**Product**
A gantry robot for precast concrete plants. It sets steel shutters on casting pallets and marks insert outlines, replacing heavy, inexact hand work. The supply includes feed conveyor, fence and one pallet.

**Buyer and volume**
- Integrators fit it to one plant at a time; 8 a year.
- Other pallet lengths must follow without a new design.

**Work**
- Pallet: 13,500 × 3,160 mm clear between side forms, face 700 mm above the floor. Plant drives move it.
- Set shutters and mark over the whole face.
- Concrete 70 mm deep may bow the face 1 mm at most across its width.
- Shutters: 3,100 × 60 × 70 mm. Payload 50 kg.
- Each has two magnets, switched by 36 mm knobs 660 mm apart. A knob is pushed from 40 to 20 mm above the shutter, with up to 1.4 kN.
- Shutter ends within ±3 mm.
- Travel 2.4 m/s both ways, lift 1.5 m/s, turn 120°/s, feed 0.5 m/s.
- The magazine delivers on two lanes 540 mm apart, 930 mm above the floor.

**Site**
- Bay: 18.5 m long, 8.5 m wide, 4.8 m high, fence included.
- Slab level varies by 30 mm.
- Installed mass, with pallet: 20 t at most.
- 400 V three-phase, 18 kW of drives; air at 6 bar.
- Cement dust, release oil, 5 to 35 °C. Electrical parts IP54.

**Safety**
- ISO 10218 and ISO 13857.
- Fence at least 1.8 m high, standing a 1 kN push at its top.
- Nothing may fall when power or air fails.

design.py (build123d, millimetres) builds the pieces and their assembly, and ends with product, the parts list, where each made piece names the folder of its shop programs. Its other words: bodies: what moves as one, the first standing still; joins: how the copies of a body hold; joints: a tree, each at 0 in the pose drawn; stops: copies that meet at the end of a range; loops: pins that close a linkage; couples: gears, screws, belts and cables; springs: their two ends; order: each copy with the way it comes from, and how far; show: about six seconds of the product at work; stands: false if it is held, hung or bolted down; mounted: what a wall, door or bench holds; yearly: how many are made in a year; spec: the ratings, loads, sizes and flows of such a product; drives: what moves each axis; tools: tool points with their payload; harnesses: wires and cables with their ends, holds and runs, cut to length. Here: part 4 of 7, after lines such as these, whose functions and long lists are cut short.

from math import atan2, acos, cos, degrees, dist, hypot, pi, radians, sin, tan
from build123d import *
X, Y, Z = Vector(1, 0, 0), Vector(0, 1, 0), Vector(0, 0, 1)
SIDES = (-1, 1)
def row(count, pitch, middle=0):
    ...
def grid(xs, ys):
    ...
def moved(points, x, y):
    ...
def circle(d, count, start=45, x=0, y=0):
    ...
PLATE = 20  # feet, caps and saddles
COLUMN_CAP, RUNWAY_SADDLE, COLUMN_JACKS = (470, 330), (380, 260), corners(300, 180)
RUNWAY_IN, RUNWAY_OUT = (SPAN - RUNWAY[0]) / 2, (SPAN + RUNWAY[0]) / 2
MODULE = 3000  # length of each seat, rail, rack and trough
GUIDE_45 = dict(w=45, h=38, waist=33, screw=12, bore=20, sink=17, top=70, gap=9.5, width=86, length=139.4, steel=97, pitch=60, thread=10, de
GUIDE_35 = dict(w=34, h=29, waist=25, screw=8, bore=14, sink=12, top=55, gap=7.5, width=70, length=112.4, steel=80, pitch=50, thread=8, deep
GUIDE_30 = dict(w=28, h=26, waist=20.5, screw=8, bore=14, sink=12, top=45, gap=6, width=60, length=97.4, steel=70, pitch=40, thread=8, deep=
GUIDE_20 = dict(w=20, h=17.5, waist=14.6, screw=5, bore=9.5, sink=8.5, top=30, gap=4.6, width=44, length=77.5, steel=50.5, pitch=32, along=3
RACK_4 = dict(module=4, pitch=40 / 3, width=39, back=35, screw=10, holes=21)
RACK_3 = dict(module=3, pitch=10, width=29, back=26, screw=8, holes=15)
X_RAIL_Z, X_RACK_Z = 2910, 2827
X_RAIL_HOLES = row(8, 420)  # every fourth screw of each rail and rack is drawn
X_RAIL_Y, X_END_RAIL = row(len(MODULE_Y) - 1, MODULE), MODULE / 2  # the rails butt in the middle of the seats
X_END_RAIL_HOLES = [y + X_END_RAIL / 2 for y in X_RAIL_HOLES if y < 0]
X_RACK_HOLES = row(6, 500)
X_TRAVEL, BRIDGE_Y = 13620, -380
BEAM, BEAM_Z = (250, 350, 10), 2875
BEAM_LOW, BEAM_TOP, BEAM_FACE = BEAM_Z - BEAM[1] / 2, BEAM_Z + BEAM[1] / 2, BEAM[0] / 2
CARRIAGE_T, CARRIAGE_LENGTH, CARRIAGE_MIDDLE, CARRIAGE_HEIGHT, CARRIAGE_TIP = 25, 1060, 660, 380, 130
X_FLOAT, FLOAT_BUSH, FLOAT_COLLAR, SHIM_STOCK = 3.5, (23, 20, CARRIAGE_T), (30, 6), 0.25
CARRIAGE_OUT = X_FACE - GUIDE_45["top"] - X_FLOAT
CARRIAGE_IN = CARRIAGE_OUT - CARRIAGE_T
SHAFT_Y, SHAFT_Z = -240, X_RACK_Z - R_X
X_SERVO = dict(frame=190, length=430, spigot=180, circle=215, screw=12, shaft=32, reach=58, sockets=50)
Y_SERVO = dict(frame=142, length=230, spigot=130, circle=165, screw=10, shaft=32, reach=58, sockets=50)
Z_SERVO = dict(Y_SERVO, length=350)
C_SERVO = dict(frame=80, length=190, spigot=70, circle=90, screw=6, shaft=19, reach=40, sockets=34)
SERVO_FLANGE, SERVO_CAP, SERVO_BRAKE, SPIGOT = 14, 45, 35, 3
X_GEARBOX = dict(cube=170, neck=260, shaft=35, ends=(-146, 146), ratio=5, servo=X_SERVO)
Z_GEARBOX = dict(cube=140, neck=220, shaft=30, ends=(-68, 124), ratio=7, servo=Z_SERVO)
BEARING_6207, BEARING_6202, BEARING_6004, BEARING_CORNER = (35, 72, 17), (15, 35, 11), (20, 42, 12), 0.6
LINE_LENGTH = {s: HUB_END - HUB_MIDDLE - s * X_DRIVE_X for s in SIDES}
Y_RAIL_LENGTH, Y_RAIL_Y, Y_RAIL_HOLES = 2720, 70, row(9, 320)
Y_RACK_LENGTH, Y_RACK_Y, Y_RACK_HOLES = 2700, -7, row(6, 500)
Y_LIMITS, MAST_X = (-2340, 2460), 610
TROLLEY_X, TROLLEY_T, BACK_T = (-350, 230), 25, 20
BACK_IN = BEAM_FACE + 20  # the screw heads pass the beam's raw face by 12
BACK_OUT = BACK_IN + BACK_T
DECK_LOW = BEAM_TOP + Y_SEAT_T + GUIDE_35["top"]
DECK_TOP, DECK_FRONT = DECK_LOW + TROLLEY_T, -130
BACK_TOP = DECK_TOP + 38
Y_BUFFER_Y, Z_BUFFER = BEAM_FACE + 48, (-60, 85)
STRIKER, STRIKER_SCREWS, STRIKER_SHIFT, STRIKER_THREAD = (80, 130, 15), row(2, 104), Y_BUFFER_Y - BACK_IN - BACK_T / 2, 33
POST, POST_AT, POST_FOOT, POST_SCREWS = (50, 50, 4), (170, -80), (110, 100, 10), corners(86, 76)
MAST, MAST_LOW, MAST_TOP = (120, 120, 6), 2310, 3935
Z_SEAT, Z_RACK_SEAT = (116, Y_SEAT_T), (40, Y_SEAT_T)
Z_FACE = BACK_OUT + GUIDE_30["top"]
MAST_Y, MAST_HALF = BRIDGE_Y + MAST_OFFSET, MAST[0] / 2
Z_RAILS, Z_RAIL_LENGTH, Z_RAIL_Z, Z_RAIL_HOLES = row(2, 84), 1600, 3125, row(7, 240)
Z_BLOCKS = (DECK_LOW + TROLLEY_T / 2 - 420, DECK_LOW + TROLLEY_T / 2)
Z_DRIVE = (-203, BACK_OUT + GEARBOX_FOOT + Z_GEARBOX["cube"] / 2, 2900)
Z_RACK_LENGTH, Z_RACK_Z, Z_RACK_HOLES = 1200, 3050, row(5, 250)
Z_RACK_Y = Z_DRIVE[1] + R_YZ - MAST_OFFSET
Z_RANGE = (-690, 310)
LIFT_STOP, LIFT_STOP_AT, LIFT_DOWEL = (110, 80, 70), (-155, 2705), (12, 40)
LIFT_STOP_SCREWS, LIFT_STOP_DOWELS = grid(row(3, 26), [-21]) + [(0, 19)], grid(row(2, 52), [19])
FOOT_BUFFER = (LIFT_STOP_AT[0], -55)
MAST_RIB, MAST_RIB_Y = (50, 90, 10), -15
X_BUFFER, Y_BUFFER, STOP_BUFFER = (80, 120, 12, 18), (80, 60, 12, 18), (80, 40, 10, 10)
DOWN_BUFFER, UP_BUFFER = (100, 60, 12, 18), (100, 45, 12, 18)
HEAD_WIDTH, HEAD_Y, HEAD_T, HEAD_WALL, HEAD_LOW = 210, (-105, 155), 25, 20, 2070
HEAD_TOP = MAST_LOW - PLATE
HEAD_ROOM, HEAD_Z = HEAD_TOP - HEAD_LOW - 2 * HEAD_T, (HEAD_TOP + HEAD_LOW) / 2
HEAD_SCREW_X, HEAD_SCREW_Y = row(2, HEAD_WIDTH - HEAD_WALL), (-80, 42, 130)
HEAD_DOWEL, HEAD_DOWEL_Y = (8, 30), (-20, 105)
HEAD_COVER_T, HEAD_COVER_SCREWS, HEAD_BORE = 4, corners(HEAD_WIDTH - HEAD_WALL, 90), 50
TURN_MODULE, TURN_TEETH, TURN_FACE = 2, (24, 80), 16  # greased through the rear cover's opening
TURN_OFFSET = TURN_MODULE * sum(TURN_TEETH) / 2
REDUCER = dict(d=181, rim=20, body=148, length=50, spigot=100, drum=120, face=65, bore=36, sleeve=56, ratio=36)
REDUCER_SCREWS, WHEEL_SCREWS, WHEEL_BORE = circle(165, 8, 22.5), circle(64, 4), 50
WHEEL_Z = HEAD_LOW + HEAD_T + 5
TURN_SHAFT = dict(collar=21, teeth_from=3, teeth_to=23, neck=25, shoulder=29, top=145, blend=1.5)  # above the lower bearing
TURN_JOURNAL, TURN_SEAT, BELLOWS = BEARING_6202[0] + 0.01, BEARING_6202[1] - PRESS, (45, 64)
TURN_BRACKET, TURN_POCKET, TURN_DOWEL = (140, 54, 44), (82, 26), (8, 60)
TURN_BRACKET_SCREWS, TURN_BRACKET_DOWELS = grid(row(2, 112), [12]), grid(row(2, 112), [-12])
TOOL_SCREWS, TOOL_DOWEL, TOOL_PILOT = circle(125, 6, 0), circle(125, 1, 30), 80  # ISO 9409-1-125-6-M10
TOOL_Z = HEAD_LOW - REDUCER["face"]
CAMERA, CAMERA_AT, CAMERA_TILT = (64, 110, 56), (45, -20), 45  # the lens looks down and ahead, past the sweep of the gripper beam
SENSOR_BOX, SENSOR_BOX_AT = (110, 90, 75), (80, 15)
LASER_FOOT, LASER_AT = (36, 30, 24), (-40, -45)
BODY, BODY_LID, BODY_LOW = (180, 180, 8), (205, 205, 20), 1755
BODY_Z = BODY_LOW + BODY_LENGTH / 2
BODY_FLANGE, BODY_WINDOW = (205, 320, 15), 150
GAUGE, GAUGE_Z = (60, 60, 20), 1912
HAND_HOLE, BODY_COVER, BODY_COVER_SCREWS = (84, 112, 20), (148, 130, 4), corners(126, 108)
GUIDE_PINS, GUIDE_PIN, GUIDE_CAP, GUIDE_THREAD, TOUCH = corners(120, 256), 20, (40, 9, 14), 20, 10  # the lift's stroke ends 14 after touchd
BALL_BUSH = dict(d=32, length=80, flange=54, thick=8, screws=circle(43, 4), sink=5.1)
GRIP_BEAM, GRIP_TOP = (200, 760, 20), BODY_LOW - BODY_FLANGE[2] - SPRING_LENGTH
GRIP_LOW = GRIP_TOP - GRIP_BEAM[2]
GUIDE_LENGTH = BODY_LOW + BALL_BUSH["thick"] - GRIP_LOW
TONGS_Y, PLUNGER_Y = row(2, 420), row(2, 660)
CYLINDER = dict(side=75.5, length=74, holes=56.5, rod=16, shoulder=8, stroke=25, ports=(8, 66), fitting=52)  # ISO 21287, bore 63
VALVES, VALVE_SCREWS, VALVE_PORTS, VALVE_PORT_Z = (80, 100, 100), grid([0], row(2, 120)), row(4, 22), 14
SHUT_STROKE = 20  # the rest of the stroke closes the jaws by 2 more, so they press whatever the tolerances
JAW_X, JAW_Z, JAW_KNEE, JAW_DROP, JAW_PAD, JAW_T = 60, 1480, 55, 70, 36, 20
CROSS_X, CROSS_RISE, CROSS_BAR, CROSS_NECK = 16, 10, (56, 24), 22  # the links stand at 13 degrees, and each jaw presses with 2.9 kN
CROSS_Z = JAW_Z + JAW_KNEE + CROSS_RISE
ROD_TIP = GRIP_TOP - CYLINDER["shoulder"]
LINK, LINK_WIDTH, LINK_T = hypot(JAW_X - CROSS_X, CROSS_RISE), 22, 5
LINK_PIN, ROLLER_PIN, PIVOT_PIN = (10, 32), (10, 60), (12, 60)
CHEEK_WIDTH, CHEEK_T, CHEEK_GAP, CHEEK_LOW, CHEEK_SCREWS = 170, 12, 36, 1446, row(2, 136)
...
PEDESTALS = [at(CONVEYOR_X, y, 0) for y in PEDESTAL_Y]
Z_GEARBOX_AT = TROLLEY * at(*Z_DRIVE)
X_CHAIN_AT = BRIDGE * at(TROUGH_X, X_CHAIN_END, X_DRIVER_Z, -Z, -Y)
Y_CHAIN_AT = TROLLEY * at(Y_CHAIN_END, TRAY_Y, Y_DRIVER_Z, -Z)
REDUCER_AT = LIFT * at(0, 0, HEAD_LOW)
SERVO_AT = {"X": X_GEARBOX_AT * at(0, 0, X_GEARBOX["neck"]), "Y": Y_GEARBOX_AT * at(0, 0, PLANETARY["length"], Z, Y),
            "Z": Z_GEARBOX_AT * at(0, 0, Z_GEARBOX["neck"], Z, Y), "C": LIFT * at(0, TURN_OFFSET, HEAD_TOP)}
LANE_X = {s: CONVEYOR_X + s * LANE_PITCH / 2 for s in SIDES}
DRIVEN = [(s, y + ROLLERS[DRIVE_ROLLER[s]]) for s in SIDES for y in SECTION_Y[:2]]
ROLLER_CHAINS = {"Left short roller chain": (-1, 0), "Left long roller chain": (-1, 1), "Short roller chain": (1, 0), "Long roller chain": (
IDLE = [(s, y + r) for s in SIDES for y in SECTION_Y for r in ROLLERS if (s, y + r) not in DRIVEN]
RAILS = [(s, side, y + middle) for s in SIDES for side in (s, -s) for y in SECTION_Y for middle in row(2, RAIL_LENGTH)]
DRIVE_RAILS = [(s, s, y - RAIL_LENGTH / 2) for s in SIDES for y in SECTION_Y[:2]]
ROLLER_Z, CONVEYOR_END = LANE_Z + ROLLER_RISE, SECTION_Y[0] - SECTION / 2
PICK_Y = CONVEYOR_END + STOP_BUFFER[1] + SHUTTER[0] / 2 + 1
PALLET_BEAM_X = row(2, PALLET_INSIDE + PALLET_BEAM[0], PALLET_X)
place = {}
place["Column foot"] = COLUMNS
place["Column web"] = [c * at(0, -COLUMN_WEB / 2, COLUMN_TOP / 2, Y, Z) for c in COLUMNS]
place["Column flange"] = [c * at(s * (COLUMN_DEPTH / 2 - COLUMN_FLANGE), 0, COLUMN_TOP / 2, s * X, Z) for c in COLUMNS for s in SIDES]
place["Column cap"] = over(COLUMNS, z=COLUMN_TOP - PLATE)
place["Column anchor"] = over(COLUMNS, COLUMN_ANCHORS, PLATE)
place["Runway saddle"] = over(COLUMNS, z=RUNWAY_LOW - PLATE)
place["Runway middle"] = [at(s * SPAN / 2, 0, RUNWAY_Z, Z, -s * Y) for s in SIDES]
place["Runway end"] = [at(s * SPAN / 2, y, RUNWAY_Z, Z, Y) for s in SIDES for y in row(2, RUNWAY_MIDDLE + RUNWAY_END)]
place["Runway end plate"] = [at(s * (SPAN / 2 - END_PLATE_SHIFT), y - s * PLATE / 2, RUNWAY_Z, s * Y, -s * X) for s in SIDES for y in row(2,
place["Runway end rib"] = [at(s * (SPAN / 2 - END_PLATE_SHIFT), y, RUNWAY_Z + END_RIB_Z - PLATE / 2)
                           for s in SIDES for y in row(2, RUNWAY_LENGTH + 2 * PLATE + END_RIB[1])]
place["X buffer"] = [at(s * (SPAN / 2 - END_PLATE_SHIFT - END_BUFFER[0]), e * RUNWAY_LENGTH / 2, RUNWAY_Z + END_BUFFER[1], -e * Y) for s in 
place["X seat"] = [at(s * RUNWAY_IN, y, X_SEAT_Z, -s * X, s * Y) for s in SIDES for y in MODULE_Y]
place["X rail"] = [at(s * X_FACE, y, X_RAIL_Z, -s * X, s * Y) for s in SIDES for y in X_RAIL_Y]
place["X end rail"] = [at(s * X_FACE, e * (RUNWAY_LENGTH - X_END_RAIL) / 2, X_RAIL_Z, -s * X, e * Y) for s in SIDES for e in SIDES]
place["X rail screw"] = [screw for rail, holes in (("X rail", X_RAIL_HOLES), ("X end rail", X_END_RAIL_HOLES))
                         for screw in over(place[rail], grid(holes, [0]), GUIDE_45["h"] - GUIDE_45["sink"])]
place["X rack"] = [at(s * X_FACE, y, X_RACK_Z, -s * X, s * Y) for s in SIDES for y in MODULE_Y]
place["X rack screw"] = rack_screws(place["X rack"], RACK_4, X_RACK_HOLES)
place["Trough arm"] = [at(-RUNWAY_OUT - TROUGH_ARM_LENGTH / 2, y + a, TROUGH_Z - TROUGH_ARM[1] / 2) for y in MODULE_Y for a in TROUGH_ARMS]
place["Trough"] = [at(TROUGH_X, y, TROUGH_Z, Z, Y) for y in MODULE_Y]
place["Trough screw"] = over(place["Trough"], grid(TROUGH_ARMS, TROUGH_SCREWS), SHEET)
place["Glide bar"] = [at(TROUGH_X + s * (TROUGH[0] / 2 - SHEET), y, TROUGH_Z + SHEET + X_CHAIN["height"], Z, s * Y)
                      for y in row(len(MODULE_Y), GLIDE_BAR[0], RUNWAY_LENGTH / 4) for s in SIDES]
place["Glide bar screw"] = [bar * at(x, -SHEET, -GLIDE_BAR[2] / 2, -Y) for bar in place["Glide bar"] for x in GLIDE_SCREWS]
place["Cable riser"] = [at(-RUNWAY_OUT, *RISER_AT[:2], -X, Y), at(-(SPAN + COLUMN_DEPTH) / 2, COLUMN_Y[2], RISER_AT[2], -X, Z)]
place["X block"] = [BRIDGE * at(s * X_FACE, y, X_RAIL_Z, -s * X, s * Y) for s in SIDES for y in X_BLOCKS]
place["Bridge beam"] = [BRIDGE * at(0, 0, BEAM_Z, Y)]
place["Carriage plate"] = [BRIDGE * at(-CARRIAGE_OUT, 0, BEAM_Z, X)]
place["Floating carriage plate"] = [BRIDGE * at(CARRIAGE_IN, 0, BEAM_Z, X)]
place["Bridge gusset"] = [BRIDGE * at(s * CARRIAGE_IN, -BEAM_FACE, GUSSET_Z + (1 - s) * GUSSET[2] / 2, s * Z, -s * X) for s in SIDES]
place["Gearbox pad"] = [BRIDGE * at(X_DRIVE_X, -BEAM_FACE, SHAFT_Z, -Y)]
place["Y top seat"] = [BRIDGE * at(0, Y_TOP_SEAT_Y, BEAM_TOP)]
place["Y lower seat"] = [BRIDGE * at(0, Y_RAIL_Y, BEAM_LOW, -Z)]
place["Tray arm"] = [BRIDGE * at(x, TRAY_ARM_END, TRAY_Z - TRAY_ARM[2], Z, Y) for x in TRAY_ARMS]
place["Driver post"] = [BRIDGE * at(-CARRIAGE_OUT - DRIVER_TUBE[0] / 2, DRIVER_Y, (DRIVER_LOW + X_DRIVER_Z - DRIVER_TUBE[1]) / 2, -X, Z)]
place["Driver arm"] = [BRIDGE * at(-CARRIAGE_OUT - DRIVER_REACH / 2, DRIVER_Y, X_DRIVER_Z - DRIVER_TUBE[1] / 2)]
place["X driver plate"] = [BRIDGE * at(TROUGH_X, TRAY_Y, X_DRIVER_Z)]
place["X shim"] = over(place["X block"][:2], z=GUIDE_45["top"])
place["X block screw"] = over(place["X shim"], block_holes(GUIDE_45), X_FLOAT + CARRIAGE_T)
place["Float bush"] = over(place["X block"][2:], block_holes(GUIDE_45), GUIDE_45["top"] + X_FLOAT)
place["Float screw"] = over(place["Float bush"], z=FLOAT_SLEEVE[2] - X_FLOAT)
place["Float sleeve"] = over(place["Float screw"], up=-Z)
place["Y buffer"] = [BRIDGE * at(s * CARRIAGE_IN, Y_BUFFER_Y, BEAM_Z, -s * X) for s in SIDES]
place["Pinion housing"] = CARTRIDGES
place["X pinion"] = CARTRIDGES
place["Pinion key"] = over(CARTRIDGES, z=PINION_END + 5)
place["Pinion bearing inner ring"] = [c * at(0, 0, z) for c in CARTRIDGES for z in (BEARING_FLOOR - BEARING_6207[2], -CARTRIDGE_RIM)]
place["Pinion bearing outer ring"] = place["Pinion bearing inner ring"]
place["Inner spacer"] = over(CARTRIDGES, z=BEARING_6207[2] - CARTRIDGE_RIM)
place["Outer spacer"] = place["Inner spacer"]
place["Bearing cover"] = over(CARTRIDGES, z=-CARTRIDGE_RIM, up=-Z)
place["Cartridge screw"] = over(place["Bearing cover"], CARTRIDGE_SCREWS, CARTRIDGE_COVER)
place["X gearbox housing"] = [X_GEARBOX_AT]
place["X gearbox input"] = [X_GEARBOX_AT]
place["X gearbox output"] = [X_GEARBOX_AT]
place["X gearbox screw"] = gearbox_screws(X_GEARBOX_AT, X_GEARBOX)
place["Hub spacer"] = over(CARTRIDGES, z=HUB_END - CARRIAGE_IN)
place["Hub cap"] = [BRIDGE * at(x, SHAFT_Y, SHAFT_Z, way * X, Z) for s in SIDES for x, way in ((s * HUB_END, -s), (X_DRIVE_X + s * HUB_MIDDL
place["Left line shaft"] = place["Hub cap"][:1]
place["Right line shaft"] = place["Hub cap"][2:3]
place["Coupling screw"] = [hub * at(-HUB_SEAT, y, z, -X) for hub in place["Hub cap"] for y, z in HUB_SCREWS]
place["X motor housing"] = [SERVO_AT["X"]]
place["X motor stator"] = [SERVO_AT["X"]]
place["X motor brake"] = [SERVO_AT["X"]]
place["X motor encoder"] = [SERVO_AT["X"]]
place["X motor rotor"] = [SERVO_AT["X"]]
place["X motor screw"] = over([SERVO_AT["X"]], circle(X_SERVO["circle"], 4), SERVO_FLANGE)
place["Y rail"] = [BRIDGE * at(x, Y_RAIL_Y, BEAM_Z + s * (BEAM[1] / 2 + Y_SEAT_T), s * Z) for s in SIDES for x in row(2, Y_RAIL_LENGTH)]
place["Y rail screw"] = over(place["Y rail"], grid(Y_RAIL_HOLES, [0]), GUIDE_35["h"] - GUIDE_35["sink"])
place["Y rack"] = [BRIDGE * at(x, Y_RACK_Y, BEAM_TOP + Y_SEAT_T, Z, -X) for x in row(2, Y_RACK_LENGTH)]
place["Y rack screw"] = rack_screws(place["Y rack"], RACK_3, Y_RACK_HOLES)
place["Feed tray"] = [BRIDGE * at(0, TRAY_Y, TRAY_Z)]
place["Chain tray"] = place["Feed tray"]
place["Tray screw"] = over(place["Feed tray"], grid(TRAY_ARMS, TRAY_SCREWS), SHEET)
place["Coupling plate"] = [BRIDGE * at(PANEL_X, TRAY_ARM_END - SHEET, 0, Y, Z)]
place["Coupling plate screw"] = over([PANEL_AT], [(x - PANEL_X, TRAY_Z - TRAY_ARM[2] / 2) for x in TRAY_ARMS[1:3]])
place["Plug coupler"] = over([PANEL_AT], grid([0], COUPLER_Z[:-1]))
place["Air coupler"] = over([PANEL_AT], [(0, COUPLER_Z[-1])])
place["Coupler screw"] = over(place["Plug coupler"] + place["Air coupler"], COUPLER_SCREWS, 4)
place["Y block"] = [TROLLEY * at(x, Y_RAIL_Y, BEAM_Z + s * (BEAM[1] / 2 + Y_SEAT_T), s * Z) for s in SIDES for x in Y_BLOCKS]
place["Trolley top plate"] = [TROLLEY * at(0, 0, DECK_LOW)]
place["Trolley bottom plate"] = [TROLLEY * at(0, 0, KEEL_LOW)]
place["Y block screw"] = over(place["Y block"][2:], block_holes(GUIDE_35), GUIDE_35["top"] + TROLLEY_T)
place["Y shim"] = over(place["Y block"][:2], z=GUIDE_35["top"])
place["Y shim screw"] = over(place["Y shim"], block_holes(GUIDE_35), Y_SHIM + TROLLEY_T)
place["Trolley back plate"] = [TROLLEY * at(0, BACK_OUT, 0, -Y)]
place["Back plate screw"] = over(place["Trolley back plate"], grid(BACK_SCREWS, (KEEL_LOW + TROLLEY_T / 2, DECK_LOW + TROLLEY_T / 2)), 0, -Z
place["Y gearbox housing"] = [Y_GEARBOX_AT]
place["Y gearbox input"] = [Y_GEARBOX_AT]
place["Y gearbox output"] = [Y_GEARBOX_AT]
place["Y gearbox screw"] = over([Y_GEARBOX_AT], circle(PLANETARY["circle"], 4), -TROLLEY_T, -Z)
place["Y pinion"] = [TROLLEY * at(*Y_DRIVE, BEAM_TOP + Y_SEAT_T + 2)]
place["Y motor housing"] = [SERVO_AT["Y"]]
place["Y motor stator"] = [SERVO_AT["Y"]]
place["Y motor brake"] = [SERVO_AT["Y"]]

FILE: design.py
place["Y motor encoder"] = [SERVO_AT["Y"]]
place["Y motor rotor"] = [SERVO_AT["Y"]]
place["Y motor screw"] = over([SERVO_AT["Y"]], circle(Y_SERVO["circle"], 4), SERVO_FLANGE)
place["Z block"] = [TROLLEY * at(x, Z_FACE, z, -Y, Z) for x in Z_RAILS for z in Z_BLOCKS]
place["Z block screw"] = over(place["Z block"], block_holes(GUIDE_30), GUIDE_30["top"] + BACK_T)
place["Z gearbox housing"] = [Z_GEARBOX_AT]
place["Z gearbox input"] = [Z_GEARBOX_AT]
place["Z gearbox output"] = [Z_GEARBOX_AT]
place["Z gearbox screw"] = gearbox_screws(Z_GEARBOX_AT, Z_GEARBOX)
place["Z pinion"] = [TROLLEY * at(-MAST_HALF - Z_RACK_SEAT[1] - 2, *Z_DRIVE[1:], -X, -Z)]
place["Z motor housing"] = [SERVO_AT["Z"]]
place["Z motor stator"] = [SERVO_AT["Z"]]
place["Z motor brake"] = [SERVO_AT["Z"]]
place["Z motor encoder"] = [SERVO_AT["Z"]]
place["Z motor rotor"] = [SERVO_AT["Z"]]
place["Z motor screw"] = over([SERVO_AT["Z"]], circle(Z_SERVO["circle"], 4), SERVO_FLANGE)
place["Lift stop"] = [TROLLEY * at(LIFT_STOP_AT[0], BACK_OUT, LIFT_STOP_AT[1], Z, Y)]
place["Lift stop screw"] = over(place["Trolley back plate"], moved(LIFT_STOP_SCREWS, *LIFT_STOP_AT), BACK_T)
place["Lift stop dowel"] = over(place["Trolley back plate"], moved(LIFT_STOP_DOWELS, *LIFT_STOP_AT), BACK_T - LIFT_DOWEL[1])
place["Buffer striker"] = ([TROLLEY * at(x, Y_BUFFER_Y, BEAM_Z, s * X) for s, x in zip(SIDES, TROLLEY_X)]
                           + [BRIDGE * at(s * (CARRIAGE_IN + CARRIAGE_T / 2 - STRIKER_SHIFT), e * CARRIAGE_LENGTH / 2, X_RAIL_Z, e * Y, -s * X)
                           for s in SIDES for e in SIDES])
place["Striker screw"] = over(place["Buffer striker"], striker_holes(), STRIKER[2])
place["Trolley buffer"] = [TROLLEY * at(*Z_BUFFER, DECK_TOP)]
place["Post foot"] = [TROLLEY * at(*POST_AT, DECK_TOP)]
place["Trolley post"] = [TROLLEY * at(*POST_AT, (DECK_TOP + POST_FOOT[2] + Y_DRIVER_Z) / 2, X, Z)]
place["Y driver plate"] = [TROLLEY * at(0, 0, Y_DRIVER_Z)]
place["Post screw"] = over(place["Post foot"], POST_SCREWS, POST_FOOT[2])
place["Z box bracket"] = [TROLLEY * at(0, BACK_OUT + DRIVER_T, 0, -Y)]
place["Z bracket screw"] = over(place["Z box bracket"], Z_BRACKET_SCREWS, 0, -Z)
place["Felt bracket"] = [TROLLEY * at(FELT_BRACKET_X, BACK_OUT, Z_FELT_Z, Z, Y)]
place["Felt bracket screw"] = over(place["Trolley back plate"], [(FELT_BRACKET_X, Z_FELT_Z + z) for z in FELT_BRACKET_SCREWS], BACK_T)

# Greasing and limit switches
place["Lubricator"] = [BRIDGE * at(s * (CARRIAGE_IN + CARRIAGE_T / 2), GREASE_Y, BEAM_Z + CARRIAGE_HEIGHT / 2, Z, -Y)
                       for s in SIDES] + [TROLLEY * at(*Y_GREASE, DECK_TOP, Z, -Y), TROLLEY * at(Z_GREASE_X, BACK_IN + BACK_T / 2, BACK_TOP, Z, Y)]
place["Large felt pinion"] = [BRIDGE * at(s * CARRIAGE_OUT, X_FELT_Y, SHAFT_Z, s * X, Z) for s in SIDES]
place["Large felt axle"] = place["Large felt pinion"]
place["Small felt pinion"] = [TROLLEY * at(*Y_FELT, DECK_LOW, -Z), TROLLEY * at(FELT_BRACKET_X + FELT_GRIP / 2, Z_DRIVE[1], Z_FELT_Z, X, Z)]
place["Small felt axle"] = place["Small felt pinion"]
place["Grease screw"] = over(place["Large felt axle"] + place["Small felt axle"], z=-FELT_GRIP, up=-Z)
place["Limit switch"] = [BRIDGE * at(-CARRIAGE_IN, *X_SWITCH, X), TROLLEY * at(*Y_SWITCH, DECK_TOP), TROLLEY * at(Z_SWITCH[0], BACK_IN, Z_SWITCH[1], -Y)]
place["Limit cam"] = [at(LIMIT_CAM[0] / 2 - RUNWAY_IN, X_SWITCH[0] + s * ((X_TRAVEL + LIMIT_CAM[1]) / 2 + OVERRUN), X_SWITCH[1] - LIMIT_CAM[2] / 2)
                      for s in SIDES] + [BRIDGE * at(x + Y_SWITCH[0] + s * (LIMIT_CAM[0] / 2 + OVERRUN), Y_SWITCH[1] - LIMIT_CAM[2] / 2, BEAM_TOP + LIMIT_CAM[1] / 2, Y)
                      for s, x in zip(SIDES, Y_LIMITS)]

# Mast and plotter
place["Mast"] = [LIFT * at(0, 0, (MAST_LOW + MAST_TOP) / 2, X, Z)]
place["Mast foot"] = [LIFT * at(0, 0, HEAD_TOP)]
place["Mast rib"] = [LIFT * at(s * MAST_HALF, MAST_RIB_Y + s * MAST_RIB[2] / 2, MAST_LOW, -s * Y, s * X) for s in SIDES]
place["Mast cap"] = [LIFT * at(0, 0, MAST_TOP, Z, -Y)]
place["Mast pad"] = [TROLLEY * at(*Z_BUFFER, MAST_TOP, -Z)]
place["Z seat"] = [LIFT * at(0, -MAST_HALF, Z_RAIL_Z, -Y, Z)]
place["Z rack seat"] = [LIFT * at(-MAST_HALF, Z_RACK_Y + RACK_3["holes"], Z_RACK_Z, -X, -Z)]
place["Mast cam"] = [LIFT * at(0, -MAST_HALF - Z_SEAT[1], Z_SWITCH[1] - z - s * (MAST_CAM[0] / 2 + OVERRUN), -Y, Z) for s, z in zip(SIDES, Z_RANGE)]
place["Head box bracket"] = [LIFT * at(0, HEAD_BRACKET_Y + DRIVER_T, HEAD_BOX_Z, -Y)]
place["Plotter arm"] = [LIFT * at(PLOT_X, MAST_HALF + PLOT_ARM[2], z, -Y) for z in PLOT_ARM_Z]
place["Z rail"] = over(place["Z seat"], grid([0], Z_RAILS[::-1]), Z_SEAT[1])
place["Z rail screw"] = over(place["Z rail"], grid(Z_RAIL_HOLES, [0]), GUIDE_30["h"] - GUIDE_30["sink"])
place["Z rack"] = over(place["Z rack seat"], [(0, RACK_3["holes"])], Z_RACK_SEAT[1])
place["Z rack screw"] = rack_screws(place["Z rack"], RACK_3, Z_RACK_HOLES)
place["Mast buffer"] = [LIFT * at(*FOOT_BUFFER, MAST_LOW)]
place["Plot cylinder"] = [LIFT * at(PLOT_X, PLOT_Y, PLOT_LOW)]
place["Plot rod"] = place["Plot cylinder"]
place["Plot screw"] = over(place["Plotter arm"], grid(PLOT_SCREWS, [0]), PLOT_ARM[2])
place["Paint nozzle"] = [LIFT * at(PLOT_X, PLOT_Y, POT_TOP)]
place["Spray valve"] = over(place["Paint nozzle"], z=POT_TIP - POT_LENGTH - SPRAY_VALVE[2])
place["Plot switch"] = [LIFT * at(PLOT_X + 2 - PLOT_SIDE / 2, PLOT_Y - 15, PLOT_LOW + z, -X, Z) for z in PLOT_SWITCH_Z]
place["Plot guide plate"] = [LIFT * at(PLOT_FACE - GUIDE_20["top"], 0, 0, -X, Z)]
place["Plot stay"] = [LIFT * at(PLOT_FACE - GUIDE_20["top"] - PLOT_PLATE[2] - PLOT_STAY[0] / 2, MAST_HALF + PLOT_STAY[1] / 2, PLOT_PLATE_LOW)]
place["Plot slide"] = [LIFT * at(*PLOT_SLIDE_AT, PLOT_SLIDE_Z, -X, Z)]
place["Plot foot"] = [LIFT * at(PLOT_X, PLOT_Y, POT_TOP, Z, Y)]
place["Plot rail"] = [LIFT * at(PLOT_FACE, PLOT_SLIDE_AT[1], PLOT_RAIL_Z, -X, Z)]
place["Plot rail screw"] = over(place["Plot rail"], grid(PLOT_RAIL_HOLES, [0]), GUIDE_20["h"] - GUIDE_20["sink"])
place["Plot block"] = [LIFT * at(PLOT_FACE, PLOT_SLIDE_AT[1], z, -X, Z) for z in PLOT_BLOCKS]
place["Plot block screw"] = over(place["Plot block"], block_holes(GUIDE_20), GUIDE_20["top"] + PLOT_PLATE[2])
place["Slide plug"] = [LIFT * at(*PLOT_SLIDE_AT, PLOT_SLIDE_TOP)]
place["Slide clip"] = [LIFT * at(PLOT_SLIDE_AT[0] + SLIDE_CLIP_X, PLOT_SLIDE_AT[1] + PLOT_SLIDE[0] / 2, z, Y, Z) for z in SLIDE_CLIPS]
place["Slide clip screw"] = over(place["Slide clip"], [(0, clip_hole(SPRAY_BUNDLE))], 3)
place["Plot chain arm"] = [LIFT * at(MAST_HALF, 0, PLOT_CHAIN_START + PLOT_CHAIN["ear"], X)]
place["Plot energy chain"] = [LIFT * at(PLOT_CHAIN_X, PLOT_CHAIN_Y, PLOT_CHAIN_START, Y, Z)]
place["Plot end link screw"] = end_link_screws(place["Plot energy chain"], PLOT_CHAIN)
place["Plot chain bracket"] = [LIFT * at(PLOT_SLIDE_AT[0] - SMALL_BRACKET["screws"][0][1], PLOT_SLIDE_AT[1] + PLOT_SLIDE[0] / 2, PLOT_BRACKET_Z, Y, Z)]
place["Plot bracket screw"] = over(place["Plot chain bracket"], SMALL_BRACKET["screws"], SMALL_BRACKET["thick"])

# Turning head
place["Head top plate"] = [LIFT * at(0, 0, HEAD_TOP - HEAD_T)]
place["Head bottom plate"] = [REDUCER_AT]
place["Head side plate"] = [LIFT * at(x - HEAD_WALL / 2, 0, HEAD_Z, X) for x in HEAD_SCREW_X]
place["Head dowel"] = [LIFT * at(x, y, z - HEAD_DOWEL[1] / 2) for x in HEAD_SCREW_X for z in row(2, HEAD_ROOM, HEAD_Z) for y in HEAD_DOWEL_Y]
place["Head bottom screw"] = over([REDUCER_AT], grid(HEAD_SCREW_X, HEAD_SCREW_Y), 0, -Z)
place["Head top screw"] = over([LIFT], grid(HEAD_SCREW_X, HEAD_SCREW_Y[2:]), HEAD_TOP)
place["Mast foot screw"] = over([LIFT], grid(HEAD_SCREW_X, HEAD_SCREW_Y[:2]), MAST_LOW)
place["C reducer case"] = [REDUCER_AT]
place["C reducer input"] = [REDUCER_AT]
place["C reducer output"] = [GRIPPER * at(0, 0, HEAD_LOW)]
place["Reducer screw"] = over([REDUCER_AT], REDUCER_SCREWS, -REDUCER["rim"], -Z)
place["Turn wheel"] = [LIFT * at(0, 0, WHEEL_Z)]
place["Turn wheel screw"] = over(place["Turn wheel"], WHEEL_SCREWS, TURN_FACE)
place["Turn pinion"] = [LIFT * at(0, TURN_OFFSET, HEAD_LOW + HEAD_T) * Rot(0, 0, 180 / TURN_TEETH[0])]
place["Turn bearing inner ring"] = over(place["Turn pinion"], z=-BEARING_6202[2])
place["Turn bearing outer ring"] = place["Turn bearing inner ring"]
place["Turn bracket"] = [LIFT * at(0, TURN_OFFSET, HEAD_LOW + HEAD_T + TURN_BRACKET[2], -Z, -X)]
place["Turn bracket screw"] = over(place["Turn bracket"], TURN_BRACKET_SCREWS, 0, -Z)
place["Turn bracket dowel"] = over(place["Turn bracket"], TURN_BRACKET_DOWELS, TURN_DOWEL[1], -Z)
place["Upper turn bearing inner ring"] = over(place["Turn pinion"], z=TURN_SHAFT["shoulder"])
place["Upper turn bearing outer ring"] = place["Upper turn bearing inner ring"]
place["Bellows coupling"] = over([SERVO_AT["C"]], z=-14 - BELLOWS[1])
place["C motor housing"] = [SERVO_AT["C"]]
place["C motor stator"] = [SERVO_AT["C"]]
place["C motor brake"] = [SERVO_AT["C"]]
place["C motor encoder"] = [SERVO_AT["C"]]
place["C motor rotor"] = [SERVO_AT["C"]]
place["C motor screw"] = over([SERVO_AT["C"]], circle(C_SERVO["circle"], 4), SERVO_FLANGE)
place["Head front cover"] = [LIFT * at(0, HEAD_Y[0], HEAD_Z, -Y)]
place["Head rear cover"] = [LIFT * at(0, HEAD_Y[1], HEAD_Z, Y, -X)]
place["Cover screw"] = over(place["Head front cover"] + place["Head rear cover"], HEAD_COVER_SCREWS, HEAD_COVER_T)
place["Camera"] = over(place["Head front cover"], [CAMERA_AT], HEAD_COVER_T)
place["Sensor box"] = [LIFT * at(-HEAD_WIDTH / 2, SENSOR_BOX_AT[0], HEAD_Z + SENSOR_BOX_AT[1], -X, -Y)]
place["Laser sensor"] = [LIFT * at(HEAD_WIDTH / 2, LASER_AT[0], HEAD_Z + LASER_AT[1], X)]
place["Camera screw"] = over(place["Camera"], unit_holes(CAMERA), 4)
place["Sensor screw"] = over(place["Sensor box"], unit_holes(SENSOR_BOX), 4) + over(place["Laser sensor"], unit_holes(LASER_FOOT), 4)

# Gripper
place["Tool flange"] = [GRIPPER * at(0, 0, TOOL_Z - BODY_LID[2])]
place["Tool dowel"] = [place["Tool flange"][0] * at(x, y, 0, Z, Vector(x, y)) for x, y in TOOL_DOWEL]  # its lands face along the bolt circle
place["Tool screw"] = over(place["Tool flange"], TOOL_SCREWS, 0, -Z)
place["Gripper body"] = [GRIPPER * at(0, 0, BODY_Z, Y, Z)]
place["Gripper flange"] = [GRIPPER * at(0, 0, BODY_LOW - BODY_FLANGE[2])]
place["Gripper cover"] = [GRIPPER * at(0, BODY[1] / 2, GAUGE_Z, Y, -X)]
place["Gripper cover screw"] = over(place["Gripper cover"], BODY_COVER_SCREWS, BODY_COVER[2])
place["Pressure switch"] = over(place["Gripper cover"], z=BODY_COVER[2])
place["Pressure switch screw"] = over(place["Pressure switch"], unit_holes(GAUGE), 4)
place["Touchdown switch"] = [GRIPPER * at(TOUCH_SWITCH[0], BODY[2] - BODY[1] / 2, TOUCH_SWITCH[1], Y)]
place["Guide bush"] = over([GRIPPER], GUIDE_PINS, BODY_LOW)
place["Guide bush screw"] = over(place["Guide bush"], BALL_BUSH["screws"], BALL_BUSH["thick"] - BALL_BUSH["sink"])
place["Guide pin"] = over([GRIPPER], GUIDE_PINS, GRIP_LOW)
place["Guide cap"] = over(place["Guide pin"], up=-Z) + over(place["Guide pin"], z=GUIDE_LENGTH)
place["Guide cap screw"] = over(place["Guide cap"], z=GUIDE_CAP[2])
place["Stop sleeve"] = over([GRIPPER], GUIDE_PINS, GRIP_TOP)
place["Touchdown spring"] = place["Stop sleeve"]
place["Gripper beam"] = [GRIPPER * at(0, 0, GRIP_LOW)]
place["Valve terminal"] = [GRIPPER * at(0, 0, GRIP_TOP)]
place["Valve screw"] = over(place["Valve terminal"], VALVE_SCREWS, 6)
place["Tongs cylinder"] = over(TONGS, z=GRIP_TOP)
place["Tongs rod"] = over(TONGS, z=ROD_TIP - SHUT_STROKE)
place["Plunger cylinder"] = [GRIPPER * at(0, y, GRIP_TOP, Z, -X) for y in PLUNGER_Y]
place["Plunger rod"] = over([GRIPPER], grid([0], PLUNGER_Y), ROD_TIP)
place["Cylinder screw"] = over(place["Tongs cylinder"] + place["Plunger cylinder"], cylinder_holes(), CYLINDER["length"])
place["Cylinder sensor"] = [cylinder * at((1 - CYLINDER["side"]) / 2, 0, CYLINDER["length"] / 2, -X, Z) for cylinder in place["Tongs cylinder"] + place["Plunger cylinder"]]
place["Plunger stud"] = over(place["Plunger rod"], z=14)
place["Plunger"] = over(place["Plunger rod"], z=-PLUNGER_LENGTH)
place["Cheek"] = [t * at(0, y + CHEEK_T / 2, JAW_Z, -Y) for t in TONGS for y in row(2, CHEEK_GAP + CHEEK_T)]
place["Cheek screw"] = over([GRIPPER], cheek_holes(), GRIP_TOP)
place["Pivot pin"] = [t * at(s * JAW_X, -PIVOT_PIN[1] / 2, JAW_Z, Y) for t in TONGS for s in SIDES]
place["Pivot spacer"] = [t * at(s * JAW_X, e * (JAW_T / 2 + 0.1), JAW_Z, e * Y) for t in TONGS for s in SIDES for e in SIDES]
place["Jaw"] = [t * at(s * JAW_X, s * JAW_T / 2, JAW_Z, -s * Y, s * X) for t in TONGS for s in SIDES]
place["Crosshead"] = [t * at(0, JAW_T / 2, CROSS_Z, -Y) for t in TONGS]
place["Crosshead screw"] = over(TONGS, z=CROSS_Z - CROSS_BAR[1] / 2, up=-Z)
place["Toggle link"] = [t * at(s * (JAW_X + CROSS_X) / 2, e * (LINK_PIN[1] / 2 - LINK_T), CROSS_Z - CROSS_RISE / 2, e * Y, (s * (JAW_X - CROSS_X), 0, -CROSS_RISE))
                        for t in TONGS for s in SIDES for e in SIDES]
place["Link pin"] = [t * at(s * JAW_X, -LINK_PIN[1] / 2, JAW_Z + JAW_KNEE, Y) for t in TONGS for s in SIDES]
place["Roller pin"] = [t * at(s * CROSS_X, -ROLLER_PIN[1] / 2, CROSS_Z, Y) for t in TONGS for s in SIDES]
place["Crosshead roller"] = [t * at(s * CROSS_X, e * (LINK_PIN[1] / 2 + 0.2), CROSS_Z, e * Y) for t in TONGS for s in SIDES for e in SIDES]

# Energy chains, their plug boxes and the cable clips
place["Trolley box"] = [TROLLEY * at(Z_BOX_X, BACK_OUT, Z_BOX_Z, -Y, Z)]
place["Head box"] = [LIFT * at(Z_CHAIN_X, HEAD_BRACKET_Y + DRIVER_T, HEAD_BOX_Z, Y, Z)]

place["Trolley box screw"] = over(place["Trolley box"], BOX_SCREWS, BOX_FOOT)
place["Head box screw"] = over(place["Head box"], BOX_SCREWS, BOX_FOOT)
place["X energy chain"] = [at(TROUGH_X, 0, TROUGH_Z + SHEET + X_CHAIN["height"] / 2, -X, -Y)]
place["Y energy chain"] = [BRIDGE * at(Y_CHAIN_X, TRAY_Y, TRAY_Z + SHEET + Y_CHAIN["height"] / 2, -Y)]
place["Z energy chain"] = [TROLLEY * at(Z_BOX_X, Z_CHAIN_Y, Z_BOX_Z + HOOD, -Y, Z)]
place["X end link screw"] = end_link_screws(place["X energy chain"], X_CHAIN)
place["Y end link screw"] = end_link_screws(place["Y energy chain"], Y_CHAIN)
place["Chain bracket"] = (chain_brackets(X_CHAIN_AT, X_CHAIN["width"]) + chain_brackets(Y_CHAIN_AT, Y_CHAIN["width"])
                          + chain_brackets(LIFT * at(Z_CHAIN_X, HEAD_BRACKET_Y, HEAD_BOX_Z + HOOD, -Y, Z), Z_CHAIN["height"]))
place["Chain bracket screw"] = over(place["Chain bracket"], CHAIN_BRACKET["screws"], CHAIN_BRACKET["thick"])
place["Trough clip"] = [at(TROUGH_X, TROUGH_CLIP, TROUGH_Z + SHEET, Z, -Y)]
place["Trough clip screw"] = over(place["Trough clip"], [(0, clip_hole(X_BUNDLE))], 3)
place["Trolley clip"] = [TROLLEY * at(*TROLLEY_CLIP, Y_DRIVER_Z, -Z, Y)]
place["Trolley clip screw"] = over(place["Trolley clip"], [(0, clip_hole(Y_BUNDLE))], 3)
place["Conduit clip"] = [TROLLEY * at(*CONDUIT_CLIP, Y_DRIVER_Z + DRIVER_T, Z, -X)]
place["Conduit clip screw"] = over(place["Conduit clip"], [(0, clip_hole(CONDUIT))], 3)
place["Z end link screw"] = over(place["Z energy chain"], Z_CHAIN_EARS, Z_CHAIN["width"] / 2 - SIDE_EAR, -Z)
place["Riser clip"] = over(place["Cable riser"], grid(RISER_CLIPS, [0]), RISER[2])
place["Bridge clip"] = [BRIDGE * at(DRIVER_CLIP_X, TRAY_Y, X_DRIVER_Z, -Z)] + over(place["Feed tray"], grid(TRAY_CLIPS, [0]), SHEET)
place["Tray clip"] = over(place["Chain tray"], [(CHAIN_CLIP_X, 0)], SHEET)
place["Motor cable clip"] = [BRIDGE * at(TRAY_ARMS[3], TRAY_ARM_END, TRAY_Z - TRAY_ARM[2] / 2 - clip_hole(MOTOR_BUNDLE), -Y)]
place["Hose clip"] = [arm * at(HOSE_CLIP_X, 0, PLOT_ARM[2], Z, Y) for arm in place["Plotter arm"]]
place["Hose clip screw"] = over(place["Hose clip"], [(0, clip_hole(PLOT_BUNDLE))], 3)
place["Switch clip"] = [BRIDGE * at(-CARRIAGE_IN, *SWITCH_CLIP, X, Z), place["X driver plate"][0] * at(*DRIVER_LEAD_CLIP, DRIVER_T, Z, Y)]
place["Switch clip screw"] = over(place["Switch clip"], [(0, clip_hole(SWITCH_LEAD))], 3)
place["Grease clip"] = [TROLLEY * at(Z_GREASE_X, BACK_OUT, GREASE_CLIP_Z, Y, Z)]
place["Grease clip screw"] = over(place["Grease clip"], [(0, clip_hole(GREASE_HOSE))], 3)
place["Mast grommet"] = [LIFT * at(MAST_HALF, HEAD_BRACKET_Y + DRIVER_T + BOX[2] / 2, HEAD_BOX_Z, X)]
place["Edge guard"] = over(place["Feed tray"], [(TRAY_DROP[0], 0)]) + over(place["Trough"][2:3], [(TROUGH_DROP[0], 0)])
place["Earth stud"] = (over(place["Cable riser"][1:], [RISER_EARTH], RISER[2]) + over(place["Y driver plate"], [TROLLEY_EARTH], up=-Z)
                       + over(place["Plotter arm"][:1], [ARM_EARTH], PLOT_ARM[2]) + over(place["Tray arm"][1:3], [BRIDGE_EARTH], up=-Z))
place["Riser clip screw"] = over(place["Riser clip"], [(0, clip_hole(X_BUNDLE))], 3)
place["Bridge clip screw"] = over(place["Bridge clip"][:1], [(0, clip_hole(X_BUNDLE))], 3) + over(place["Motor cable clip"], [(0, clip_hole(MOTOR_BUNDLE))], 3)
place["Tray clip screw"] = over(place["Bridge clip"][1:], [(0, clip_hole(X_BUNDLE))], 3) + over(place["Tray clip"], [(0, clip_hole(Y_BUNDLE))], 3)
place["Tray nut"] = over(place["Tray clip screw"], z=-3 - SHEET, up=-Z) + over(place["Y end link screw"], z=-6 - SHEET, up=-Z)
place["Trough nut"] = over(place["Trough clip screw"], z=-3 - SHEET, up=-Z) + over(place["X end link screw"], z=-6 - SHEET, up=-Z)

# Conveyor
place["Pedestal foot"] = PEDESTALS
place["Pedestal"] = [p * at(0, 0, PEDESTAL_TOP / 2, X, Z) for p in PEDESTALS]
place["Pedestal cap"] = over(PEDESTALS, z=PEDESTAL_TOP - PLATE)
place["Pedestal anchor"] = over(PEDESTALS, PEDESTAL_ANCHORS, PLATE)
place["Spine saddle"] = over(PEDESTALS, z=SPINE_LOW - PLATE)
place["Jack bolt"] = over(place["Column cap"], COLUMN_JACKS, 0, -Z) + over(place["Pedestal cap"], PEDESTAL_JACKS, 0, -Z)
place["Jack nut"] = over(place["Runway saddle"], COLUMN_JACKS, 0, -Z) + over(place["Spine saddle"], PEDESTAL_JACKS, 0, -Z)
place["Saddle nut"] = over(place["Runway saddle"], COLUMN_JACKS, PLATE) + over(place["Spine saddle"], PEDESTAL_JACKS, PLATE)
place["Spine"] = [at(CONVEYOR_X, y, SPINE_LOW + SPINE[1] / 2, Z, Y) for y in SECTION_Y]
place["Cross arm"] = [at(CONVEYOR_X, y + a, LANE_Z - CROSS_ARM[1] / 2) for y in SECTION_Y for a in CROSS_ARMS]
place["Stop stub"] = [at(LANE_X[s], CONVEYOR_END + STOP_PAD[2] + STOP_STUB / 2, LANE_Z - CROSS_ARM[1] / 2, Z, Y) for s in SIDES]
place["Stop pad"] = [at(LANE_X[s], CONVEYOR_END + STOP_PAD[2], STOP_LOW + STOP_PAD[1] / 2, -Y) for s in SIDES]
place["Stop plate"] = over(place["Stop pad"], z=STOP_PAD[2])
place["Stop plate screw"] = over(place["Stop plate"], STOP_SCREWS, STOP_PLATE[2])
place["Stop buffer"] = over(place["Stop plate"], [STOP_BUFFER_AT], up=-Z)
place["Lane rail"] = [rail_place(*rail) for rail in RAILS if rail not in DRIVE_RAILS]
place["Drive rail"] = [rail_place(*rail) for rail in DRIVE_RAILS]
place["Chain guide"] = [rail_place(lane, side, y) * at(0, -SHEET - CHAIN_GUIDE[1] / 2, z) for lane, side, y in RAILS if side != lane for z in CHAIN_GUIDE_Z]
place["Wear strip"] = place["Chain guide"]
place["Centring guide"] = [rail_place(*rail) * at(0, -SHEET, CENTRE_GUIDE_RISE) for rail in RAILS if 0 < rail[2] - CONVEYOR_END - SECTION < RAIL_LENGTH]
place["Lane screw"] = [arm * at(x, y, CROSS_ARM[1] / 2 + SHEET) for x, y in lane_screws() for arm in place["Cross arm"]]
place["Roller"] = [at(LANE_X[s], y, ROLLER_Z, -s * X, -Z) for s, y in IDLE]
place["Drive roller"] = [at(LANE_X[s], y, ROLLER_Z, -s * X, -Z) for s, y in DRIVEN]
place["Drive roller axle"] = place["Drive roller"]
place["Gearmotor"] = [at(LANE_X[s] + s * LANE_WIDTH / 2, y, ROLLER_Z, s * X, -Z) for s, y in DRIVEN]
place["Gearmotor shaft"] = place["Gearmotor"]
place["Gearmotor screw"] = over(place["Gearmotor"], GEARMOTOR_SCREWS, -SHEET, -Z)
place["Rail earth stud"] = [at(LANE_X[s] + s * LANE_WIDTH / 2, y + RAIL_EARTH[0], ROLLER_Z + RAIL_EARTH[1], s * X) for s, y in DRIVEN]
place["Spine clip"] = [spine * at(SPINE_CLIPS[0], -s * SPINE[0] / 2, SPINE_CLIP_Z, -s * Y, s * Z) for s in SIDES for spine in place["Spine"][:2]]
place["Sensor clip"] = [spine * at(SPINE_CLIPS[1], -s * SPINE[0] / 2, SPINE_CLIP_Z, -s * Y, s * Z) for s in SIDES for spine in place["Spine"][1:]]
place["Spine clip screw"] = over(place["Spine clip"], [(0, clip_hole(CONVEYOR_BUNDLE))], 3) + over(place["Sensor clip"], [(0, clip_hole(SWITCH_LEAD))], 3)
for name, (s, y) in zip(ROLLER_CHAINS, DRIVEN):
    place[name] = [at(LANE_X[s], y, ROLLER_Z, -s * X)]
place["Chain idler"] = [place[name][0] * at(*chain_centres(*zone)[2], 0) for name, zone in ROLLER_CHAINS.items()]
place["Idler nut"] = over(place["Chain idler"], z=LANE_WIDTH / 2)

place["Light barrier"] = [at(LANE_X[s] - LANE_WIDTH / 2, RAILS[rail][2] + LIGHT_HOLES[hole], LANE_Z + LIGHT_RISE, -X) for s in SIDES for rail, hole in LIGHT_PLACES]
place["Sensor nut"] = over(place["Light barrier"], z=-SHEET, up=-Z)

# Pallet, shutters and fence
place["Wheel block"] = [at(x, y, 0) for x in PALLET_BEAM_X for y in WHEEL_BLOCK_Y]
place["Wheel foot"] = place["Wheel block"]
place["Wheel anchor"] = over(place["Wheel foot"], WHEEL_ANCHORS, PLATE)
place["Pallet wheel"] = [b * at(-WHEEL[1] / 2, 0, PALLET_LOW - WHEEL[0] / 2, X, Z) for b in place["Wheel block"]]
place["Pallet beam"] = [at(x, y, PALLET_LOW + PALLET_BEAM[1] / 2, Z, Y) for x in PALLET_BEAM_X for y in PALLET_PARTS]
place["Pallet lug"] = [at(PALLET_BEAM_X[0] - PALLET_BEAM[0] / 2, y, PALLET_LOW + PALLET_BEAM[1] / 2, -X) for y in PALLET_LUG_Y]
place["Pallet rib"] = [at(PALLET_X, y, PALLET_FACE - PALLET_SKIN - PALLET_RIB[1] / 2) for y in PALLET_RIBS]
place["Pallet skin"] = [at(PALLET_X, PALLET_Y, PALLET_FACE - PALLET_SKIN, Z, Y)]
place["Side form"] = [at(x, y, PALLET_FACE, Z, Y) for x in row(2, PALLET_CLEAR + SIDE_FORM[0], PALLET_X) for y in PALLET_PARTS]
place["Shutter"] = [at(PALLET_X, y, PALLET_FACE) for y in CROSS_SHUTTER_Y] + [at(*LONG_SHUTTER, PALLET_FACE, Z, Y), at(LANE_X[-1], PICK_Y, ROLLER_Z + ROLLER / 2, Z, Y)]
place["Fence foot"] = [at(s * (FENCE_X + FENCE_POST / 2), y, 0, Z, -s * X) for s in SIDES for y in FENCE_Y]
place["Fence post"] = [foot * at(0, 0, FENCE_POST_Z, X, Z) for foot in place["Fence foot"]]
place["Post cap"] = over(place["Fence foot"], z=PLATE + FENCE_POST_LENGTH)
place["Fence anchor"] = over(place["Fence foot"], FENCE_ANCHORS, PLATE)
place["Fence panel"] = [at(s * FENCE_X, y + FENCE_PITCH / 2, 0, -s * X, -s * Y) for s in SIDES for y in FENCE_Y[:-1]]
place["Fence screw"] = over(place["Fence panel"], grid(row(2, FENCE_PITCH - FENCE_SCREWS), FENCE_LUGS), 4)
place["Light curtain"] = [at(s * FENCE_X, y + e * FENCE_SCREWS / 2, 0, -s * X, -s * Y) for s in SIDES for e, y in zip(SIDES, (FENCE_Y[0], FENCE_Y[-1]))]
place["Light curtain screw"] = over(place["Light curtain"], grid([0], FENCE_LUGS), 4)
place["Emergency stop box"] = [place["Fence foot"][first + k] * at(-FENCE_POST / 2, 0, STOP_BUTTON_Z, -X, -Y) for first in (0, len(FENCE_Y)) for k in STOP_POSTS]
place["Emergency stop button"] = over(place["Emergency stop box"], z=STOP_BUTTON[2])
place["Emergency stop screw"] = over(place["Emergency stop box"], unit_holes(STOP_BUTTON), 4)


def copies(piece, places):
    return [location * piece for location in places]


if __name__ == "__main__":
    assembly = Compound(children=[
        *copies(make_column_foot(), place["Column foot"]),  # Column foot
        *copies(make_column_web(), place["Column web"]),  # Column web
        *copies(make_column_flange(), place["Column flange"]),  # Column flange
        *copies(make_column_cap(), place["Column cap"]),  # Column cap
        *copies(make_anchor(24), place["Column anchor"]),  # Column anchor
        *copies(make_runway_saddle(), place["Runway saddle"]),  # Runway saddle
        *copies(make_runway_middle(), place["Runway middle"]),  # Runway middle
        *copies(make_runway_end(), place["Runway end"]),  # Runway end
        *copies(make_runway_end_plate(), place["Runway end plate"]),  # Runway end plate
        *copies(make_runway_end_rib(), place["Runway end rib"]),  # Runway end rib
        *copies(make_buffer(*X_BUFFER), place["X buffer"]),  # X buffer
        *copies(make_x_seat(), place["X seat"]),  # X seat
        *copies(make_rail(GUIDE_45, MODULE, X_RAIL_HOLES), place["X rail"]),  # X rail
        *copies(make_rail(GUIDE_45, X_END_RAIL, X_END_RAIL_HOLES), place["X end rail"]),  # X end rail
        *copies(make_cap_screw(12, 40), place["X rail screw"]),  # X rail screw
        *copies(make_rack(RACK_4, MODULE, X_RACK_HOLES), place["X rack"]),  # X rack
        *copies(make_cap_screw(10, 45), place["X rack screw"]),  # X rack screw
        *copies(make_trough_arm(), place["Trough arm"]),  # Trough arm
        *copies(make_trough(), place["Trough"]),  # Trough
        *copies(make_countersunk_screw(5, 12), place["Trough screw"]),  # Trough screw
        *copies(make_glide_bar(), place["Glide bar"]),  # Glide bar
        *copies(make_cap_screw(6, 16), place["Glide bar screw"]),  # Glide bar screw
        *copies(make_cable_riser(), place["Cable riser"]),  # Cable riser
        *copies(make_guide_block(GUIDE_45), place["X block"]),  # X block
        *copies(make_bridge_beam(), place["Bridge beam"]),  # Bridge beam
        *copies(make_carriage_plate(), place["Carriage plate"]),  # Carriage plate
        *copies(make_floating_carriage_plate(), place["Floating carriage plate"]),  # Floating carriage plate
        *copies(make_bridge_gusset(), place["Bridge gusset"]),  # Bridge gusset
        *copies(make_gearbox_pad(), place["Gearbox pad"]),  # Gearbox pad
        *copies(make_y_top_seat(), place["Y top seat"]),  # Y top seat
        *copies(make_y_lower_seat(), place["Y lower seat"]),  # Y lower seat
        *copies(make_tray_arm(), place["Tray arm"]),  # Tray arm
        *copies(make_driver_post(), place["Driver post"]),  # Driver post
        *copies(make_driver_arm(), place["Driver arm"]),  # Driver arm
        *copies(make_x_driver_plate(), place["X driver plate"]),  # X driver plate
        *copies(make_cap_screw(10, 40), place["X block screw"]),  # X block screw
        *copies(make_x_shim(), place["X shim"]),  # X shim
        *copies(ring(*FLOAT_BUSH), place["Float bush"]),  # Float bush
        *copies(make_float_sleeve(), place["Float sleeve"]),  # Float sleeve
        *copies(make_cap_screw(10, 50), place["Float screw"]),  # Float screw
        *copies(make_buffer(*Y_BUFFER), place["Y buffer"]),  # Y buffer
        *copies(make_pinion_housing(), place["Pinion housing"]),  # Pinion housing
        *copies(make_x_pinion(), place["X pinion"]),  # X pinion
        *copies(make_key(), place["Pinion key"]),  # Pinion key
        *copies(make_inner_ring(*BEARING_6207), place["Pinion bearing inner ring"]),  # Pinion bearing inner ring
        *copies(make_outer_ring(*BEARING_6207), place["Pinion bearing outer ring"]),  # Pinion bearing outer ring
        *copies(make_inner_spacer(), place["Inner spacer"]),  # Inner spacer
        *copies(make_outer_spacer(), place["Outer spacer"]),  # Outer spacer
        *copies(make_bearing_cover(), place["Bearing cover"]),  # Bearing cover
        *copies(make_cap_screw(10, 40), place["Cartridge screw"]),  # Cartridge screw
        *copies(make_gearbox_housing(X_GEARBOX), place["X gearbox housing"]),  # X gearbox housing
        *copies(make_gearbox_input(X_GEARBOX), place["X gearbox input"]),  # X gearbox input
        *copies(make_gearbox_output(X_GEARBOX), place["X gearbox output"]),  # X gearbox output
        *copies(make_cap_screw(10, 25), place["X gearbox screw"]),  # X gearbox screw
        *copies(make_line_shaft(LINE_LENGTH[-1]), place["Left line shaft"]),  # Left line shaft
        *copies(make_line_shaft(LINE_LENGTH[1]), place["Right line shaft"]),  # Right line shaft
        *copies(make_inner_spacer(), place["Hub spacer"]),  # Hub spacer
        *copies(make_hub_cap(), place["Hub cap"]),  # Hub cap
        *copies(make_cap_screw(8, 35), place["Coupling screw"]),  # Coupling screw
        *copies(make_servo_housing(X_SERVO), place["X motor housing"]),  # X motor housing
        *copies(make_servo_stator(X_SERVO), place["X motor stator"]),  # X motor stator
        *copies(make_servo_brake(X_SERVO), place["X motor brake"]),  # X motor brake
        *copies(make_servo_encoder(X_SERVO), place["X motor encoder"]),  # X motor encoder
        *copies(make_servo_rotor(X_SERVO), place["X motor rotor"]),  # X motor rotor
        *copies(make_cap_screw(12, 30), place["X motor screw"]),  # X motor screw
        *copies(make_rail(GUIDE_35, Y_RAIL_LENGTH, Y_RAIL_HOLES), place["Y rail"]),  # Y rail
        *copies(make_cap_screw(8, 30), place["Y rail screw"]),  # Y rail screw
        *copies(make_rack(RACK_3, Y_RACK_LENGTH, Y_RACK_HOLES), place["Y rack"]),  # Y rack
        *copies(make_cap_screw(8, 30), place["Y rack screw"]),  # Y rack screw
        *copies(make_feed_tray(), place["Feed tray"]),  # Feed tray
        *copies(make_chain_tray(), place["Chain tray"]),  # Chain tray
        *copies(make_cap_screw(6, 12), place["Tray screw"]),  # Tray screw
        *copies(make_coupling_plate(), place["Coupling plate"]),  # Coupling plate
        *copies(make_cap_screw(6, 12), place["Coupling plate screw"]),  # Coupling plate screw
        *copies(make_coupler(), place["Plug coupler"]),  # Plug coupler
        *copies(make_coupler(), place["Air coupler"]),  # Air coupler
        *copies(make_cap_screw(4, 8), place["Coupler screw"]),  # Coupler screw
        *copies(make_guide_block(GUIDE_35), place["Y block"]),  # Y block
        *copies(make_trolley_top_plate(), place["Trolley top plate"]),  # Trolley top plate
        *copies(make_trolley_bottom_plate(), place["Trolley bottom plate"]),  # Trolley bottom plate
        *copies(make_cap_screw(8, 35), place["Y block screw"]),  # Y block screw
        *copies(make_y_shim(), place["Y shim"]),  # Y shim
        *copies(make_cap_screw(8, 40), place["Y shim screw"]),  # Y shim screw
        *copies(make_trolley_back_plate(), place["Trolley back plate"]),  # Trolley back plate
        *copies(make_cap_screw(10, 40), place["Back plate screw"]),  # Back plate screw
        *copies(make_planetary_housing(), place["Y gearbox housing"]),  # Y gearbox housing
        *copies(make_planetary_sun(), place["Y gearbox input"]),  # Y gearbox input
        *copies(make_planetary_carrier(), place["Y gearbox output"]),  # Y gearbox output
        *copies(make_cap_screw(10, 40), place["Y gearbox screw"]),  # Y gearbox screw
        *copies(make_pinion(), place["Y pinion"]),  # Y pinion
        *copies(make_servo_housing(Y_SERVO), place["Y motor housing"]),  # Y motor housing
        *copies(make_servo_stator(Y_SERVO), place["Y motor stator"]),  # Y motor stator
        *copies(make_servo_brake(Y_SERVO), place["Y motor brake"]),  # Y motor brake
        *copies(make_servo_encoder(Y_SERVO), place["Y motor encoder"]),  # Y motor encoder
        *copies(make_servo_rotor(Y_SERVO), place["Y motor rotor"]),  # Y motor rotor
        *copies(make_cap_screw(10, 30), place["Y motor screw"]),  # Y motor screw
        *copies(make_guide_block(GUIDE_30), place["Z block"]),  # Z block
        *copies(make_cap_screw(8, 30), place["Z block screw"]),  # Z block screw
        *copies(make_gearbox_housing(Z_GEARBOX), place["Z gearbox housing"]),  # Z gearbox housing
        *copies(make_gearbox_input(Z_GEARBOX), place["Z gearbox input"]),  # Z gearbox input
        *copies(make_gearbox_output(Z_GEARBOX), place["Z gearbox output"]),  # Z gearbox output
        *copies(make_cap_screw(10, 35), place["Z gearbox screw"]),  # Z gearbox screw
        *copies(make_pinion(), place["Z pinion"]),  # Z pinion
        *copies(make_servo_housing(Z_SERVO), place["Z motor housing"]),  # Z motor housing
        *copies(make_servo_stator(Z_SERVO), place["Z motor stator"]),  # Z motor stator
        *copies(make_servo_brake(Z_SERVO), place["Z motor brake"]),  # Z motor brake
        *copies(make_servo_encoder(Z_SERVO), place["Z motor encoder"]),  # Z motor encoder
        *copies(make_servo_rotor(Z_SERVO), place["Z motor rotor"]),  # Z motor rotor
        *copies(make_cap_screw(10, 30), place["Z motor screw"]),  # Z motor screw
        *copies(make_lift_stop(), place["Lift stop"]),  # Lift stop
        *copies(make_cap_screw(12, 45), place["Lift stop screw"]),  # Lift stop screw
        *copies(make_dowel(*LIFT_DOWEL), place["Lift stop dowel"]),  # Lift stop dowel
        *copies(make_buffer_striker(), place["Buffer striker"]),  # Buffer striker
        *copies(make_cap_screw(10, 40), place["Striker screw"]),  # Striker screw
        *copies(make_buffer(*DOWN_BUFFER), place["Trolley buffer"]),  # Trolley buffer
        *copies(make_post_foot(), place["Post foot"]),  # Post foot
        *copies(make_trolley_post(), place["Trolley post"]),  # Trolley post
        *copies(make_y_driver_plate(), place["Y driver plate"]),  # Y driver plate
        *copies(make_cap_screw(8, 25), place["Post screw"]),  # Post screw
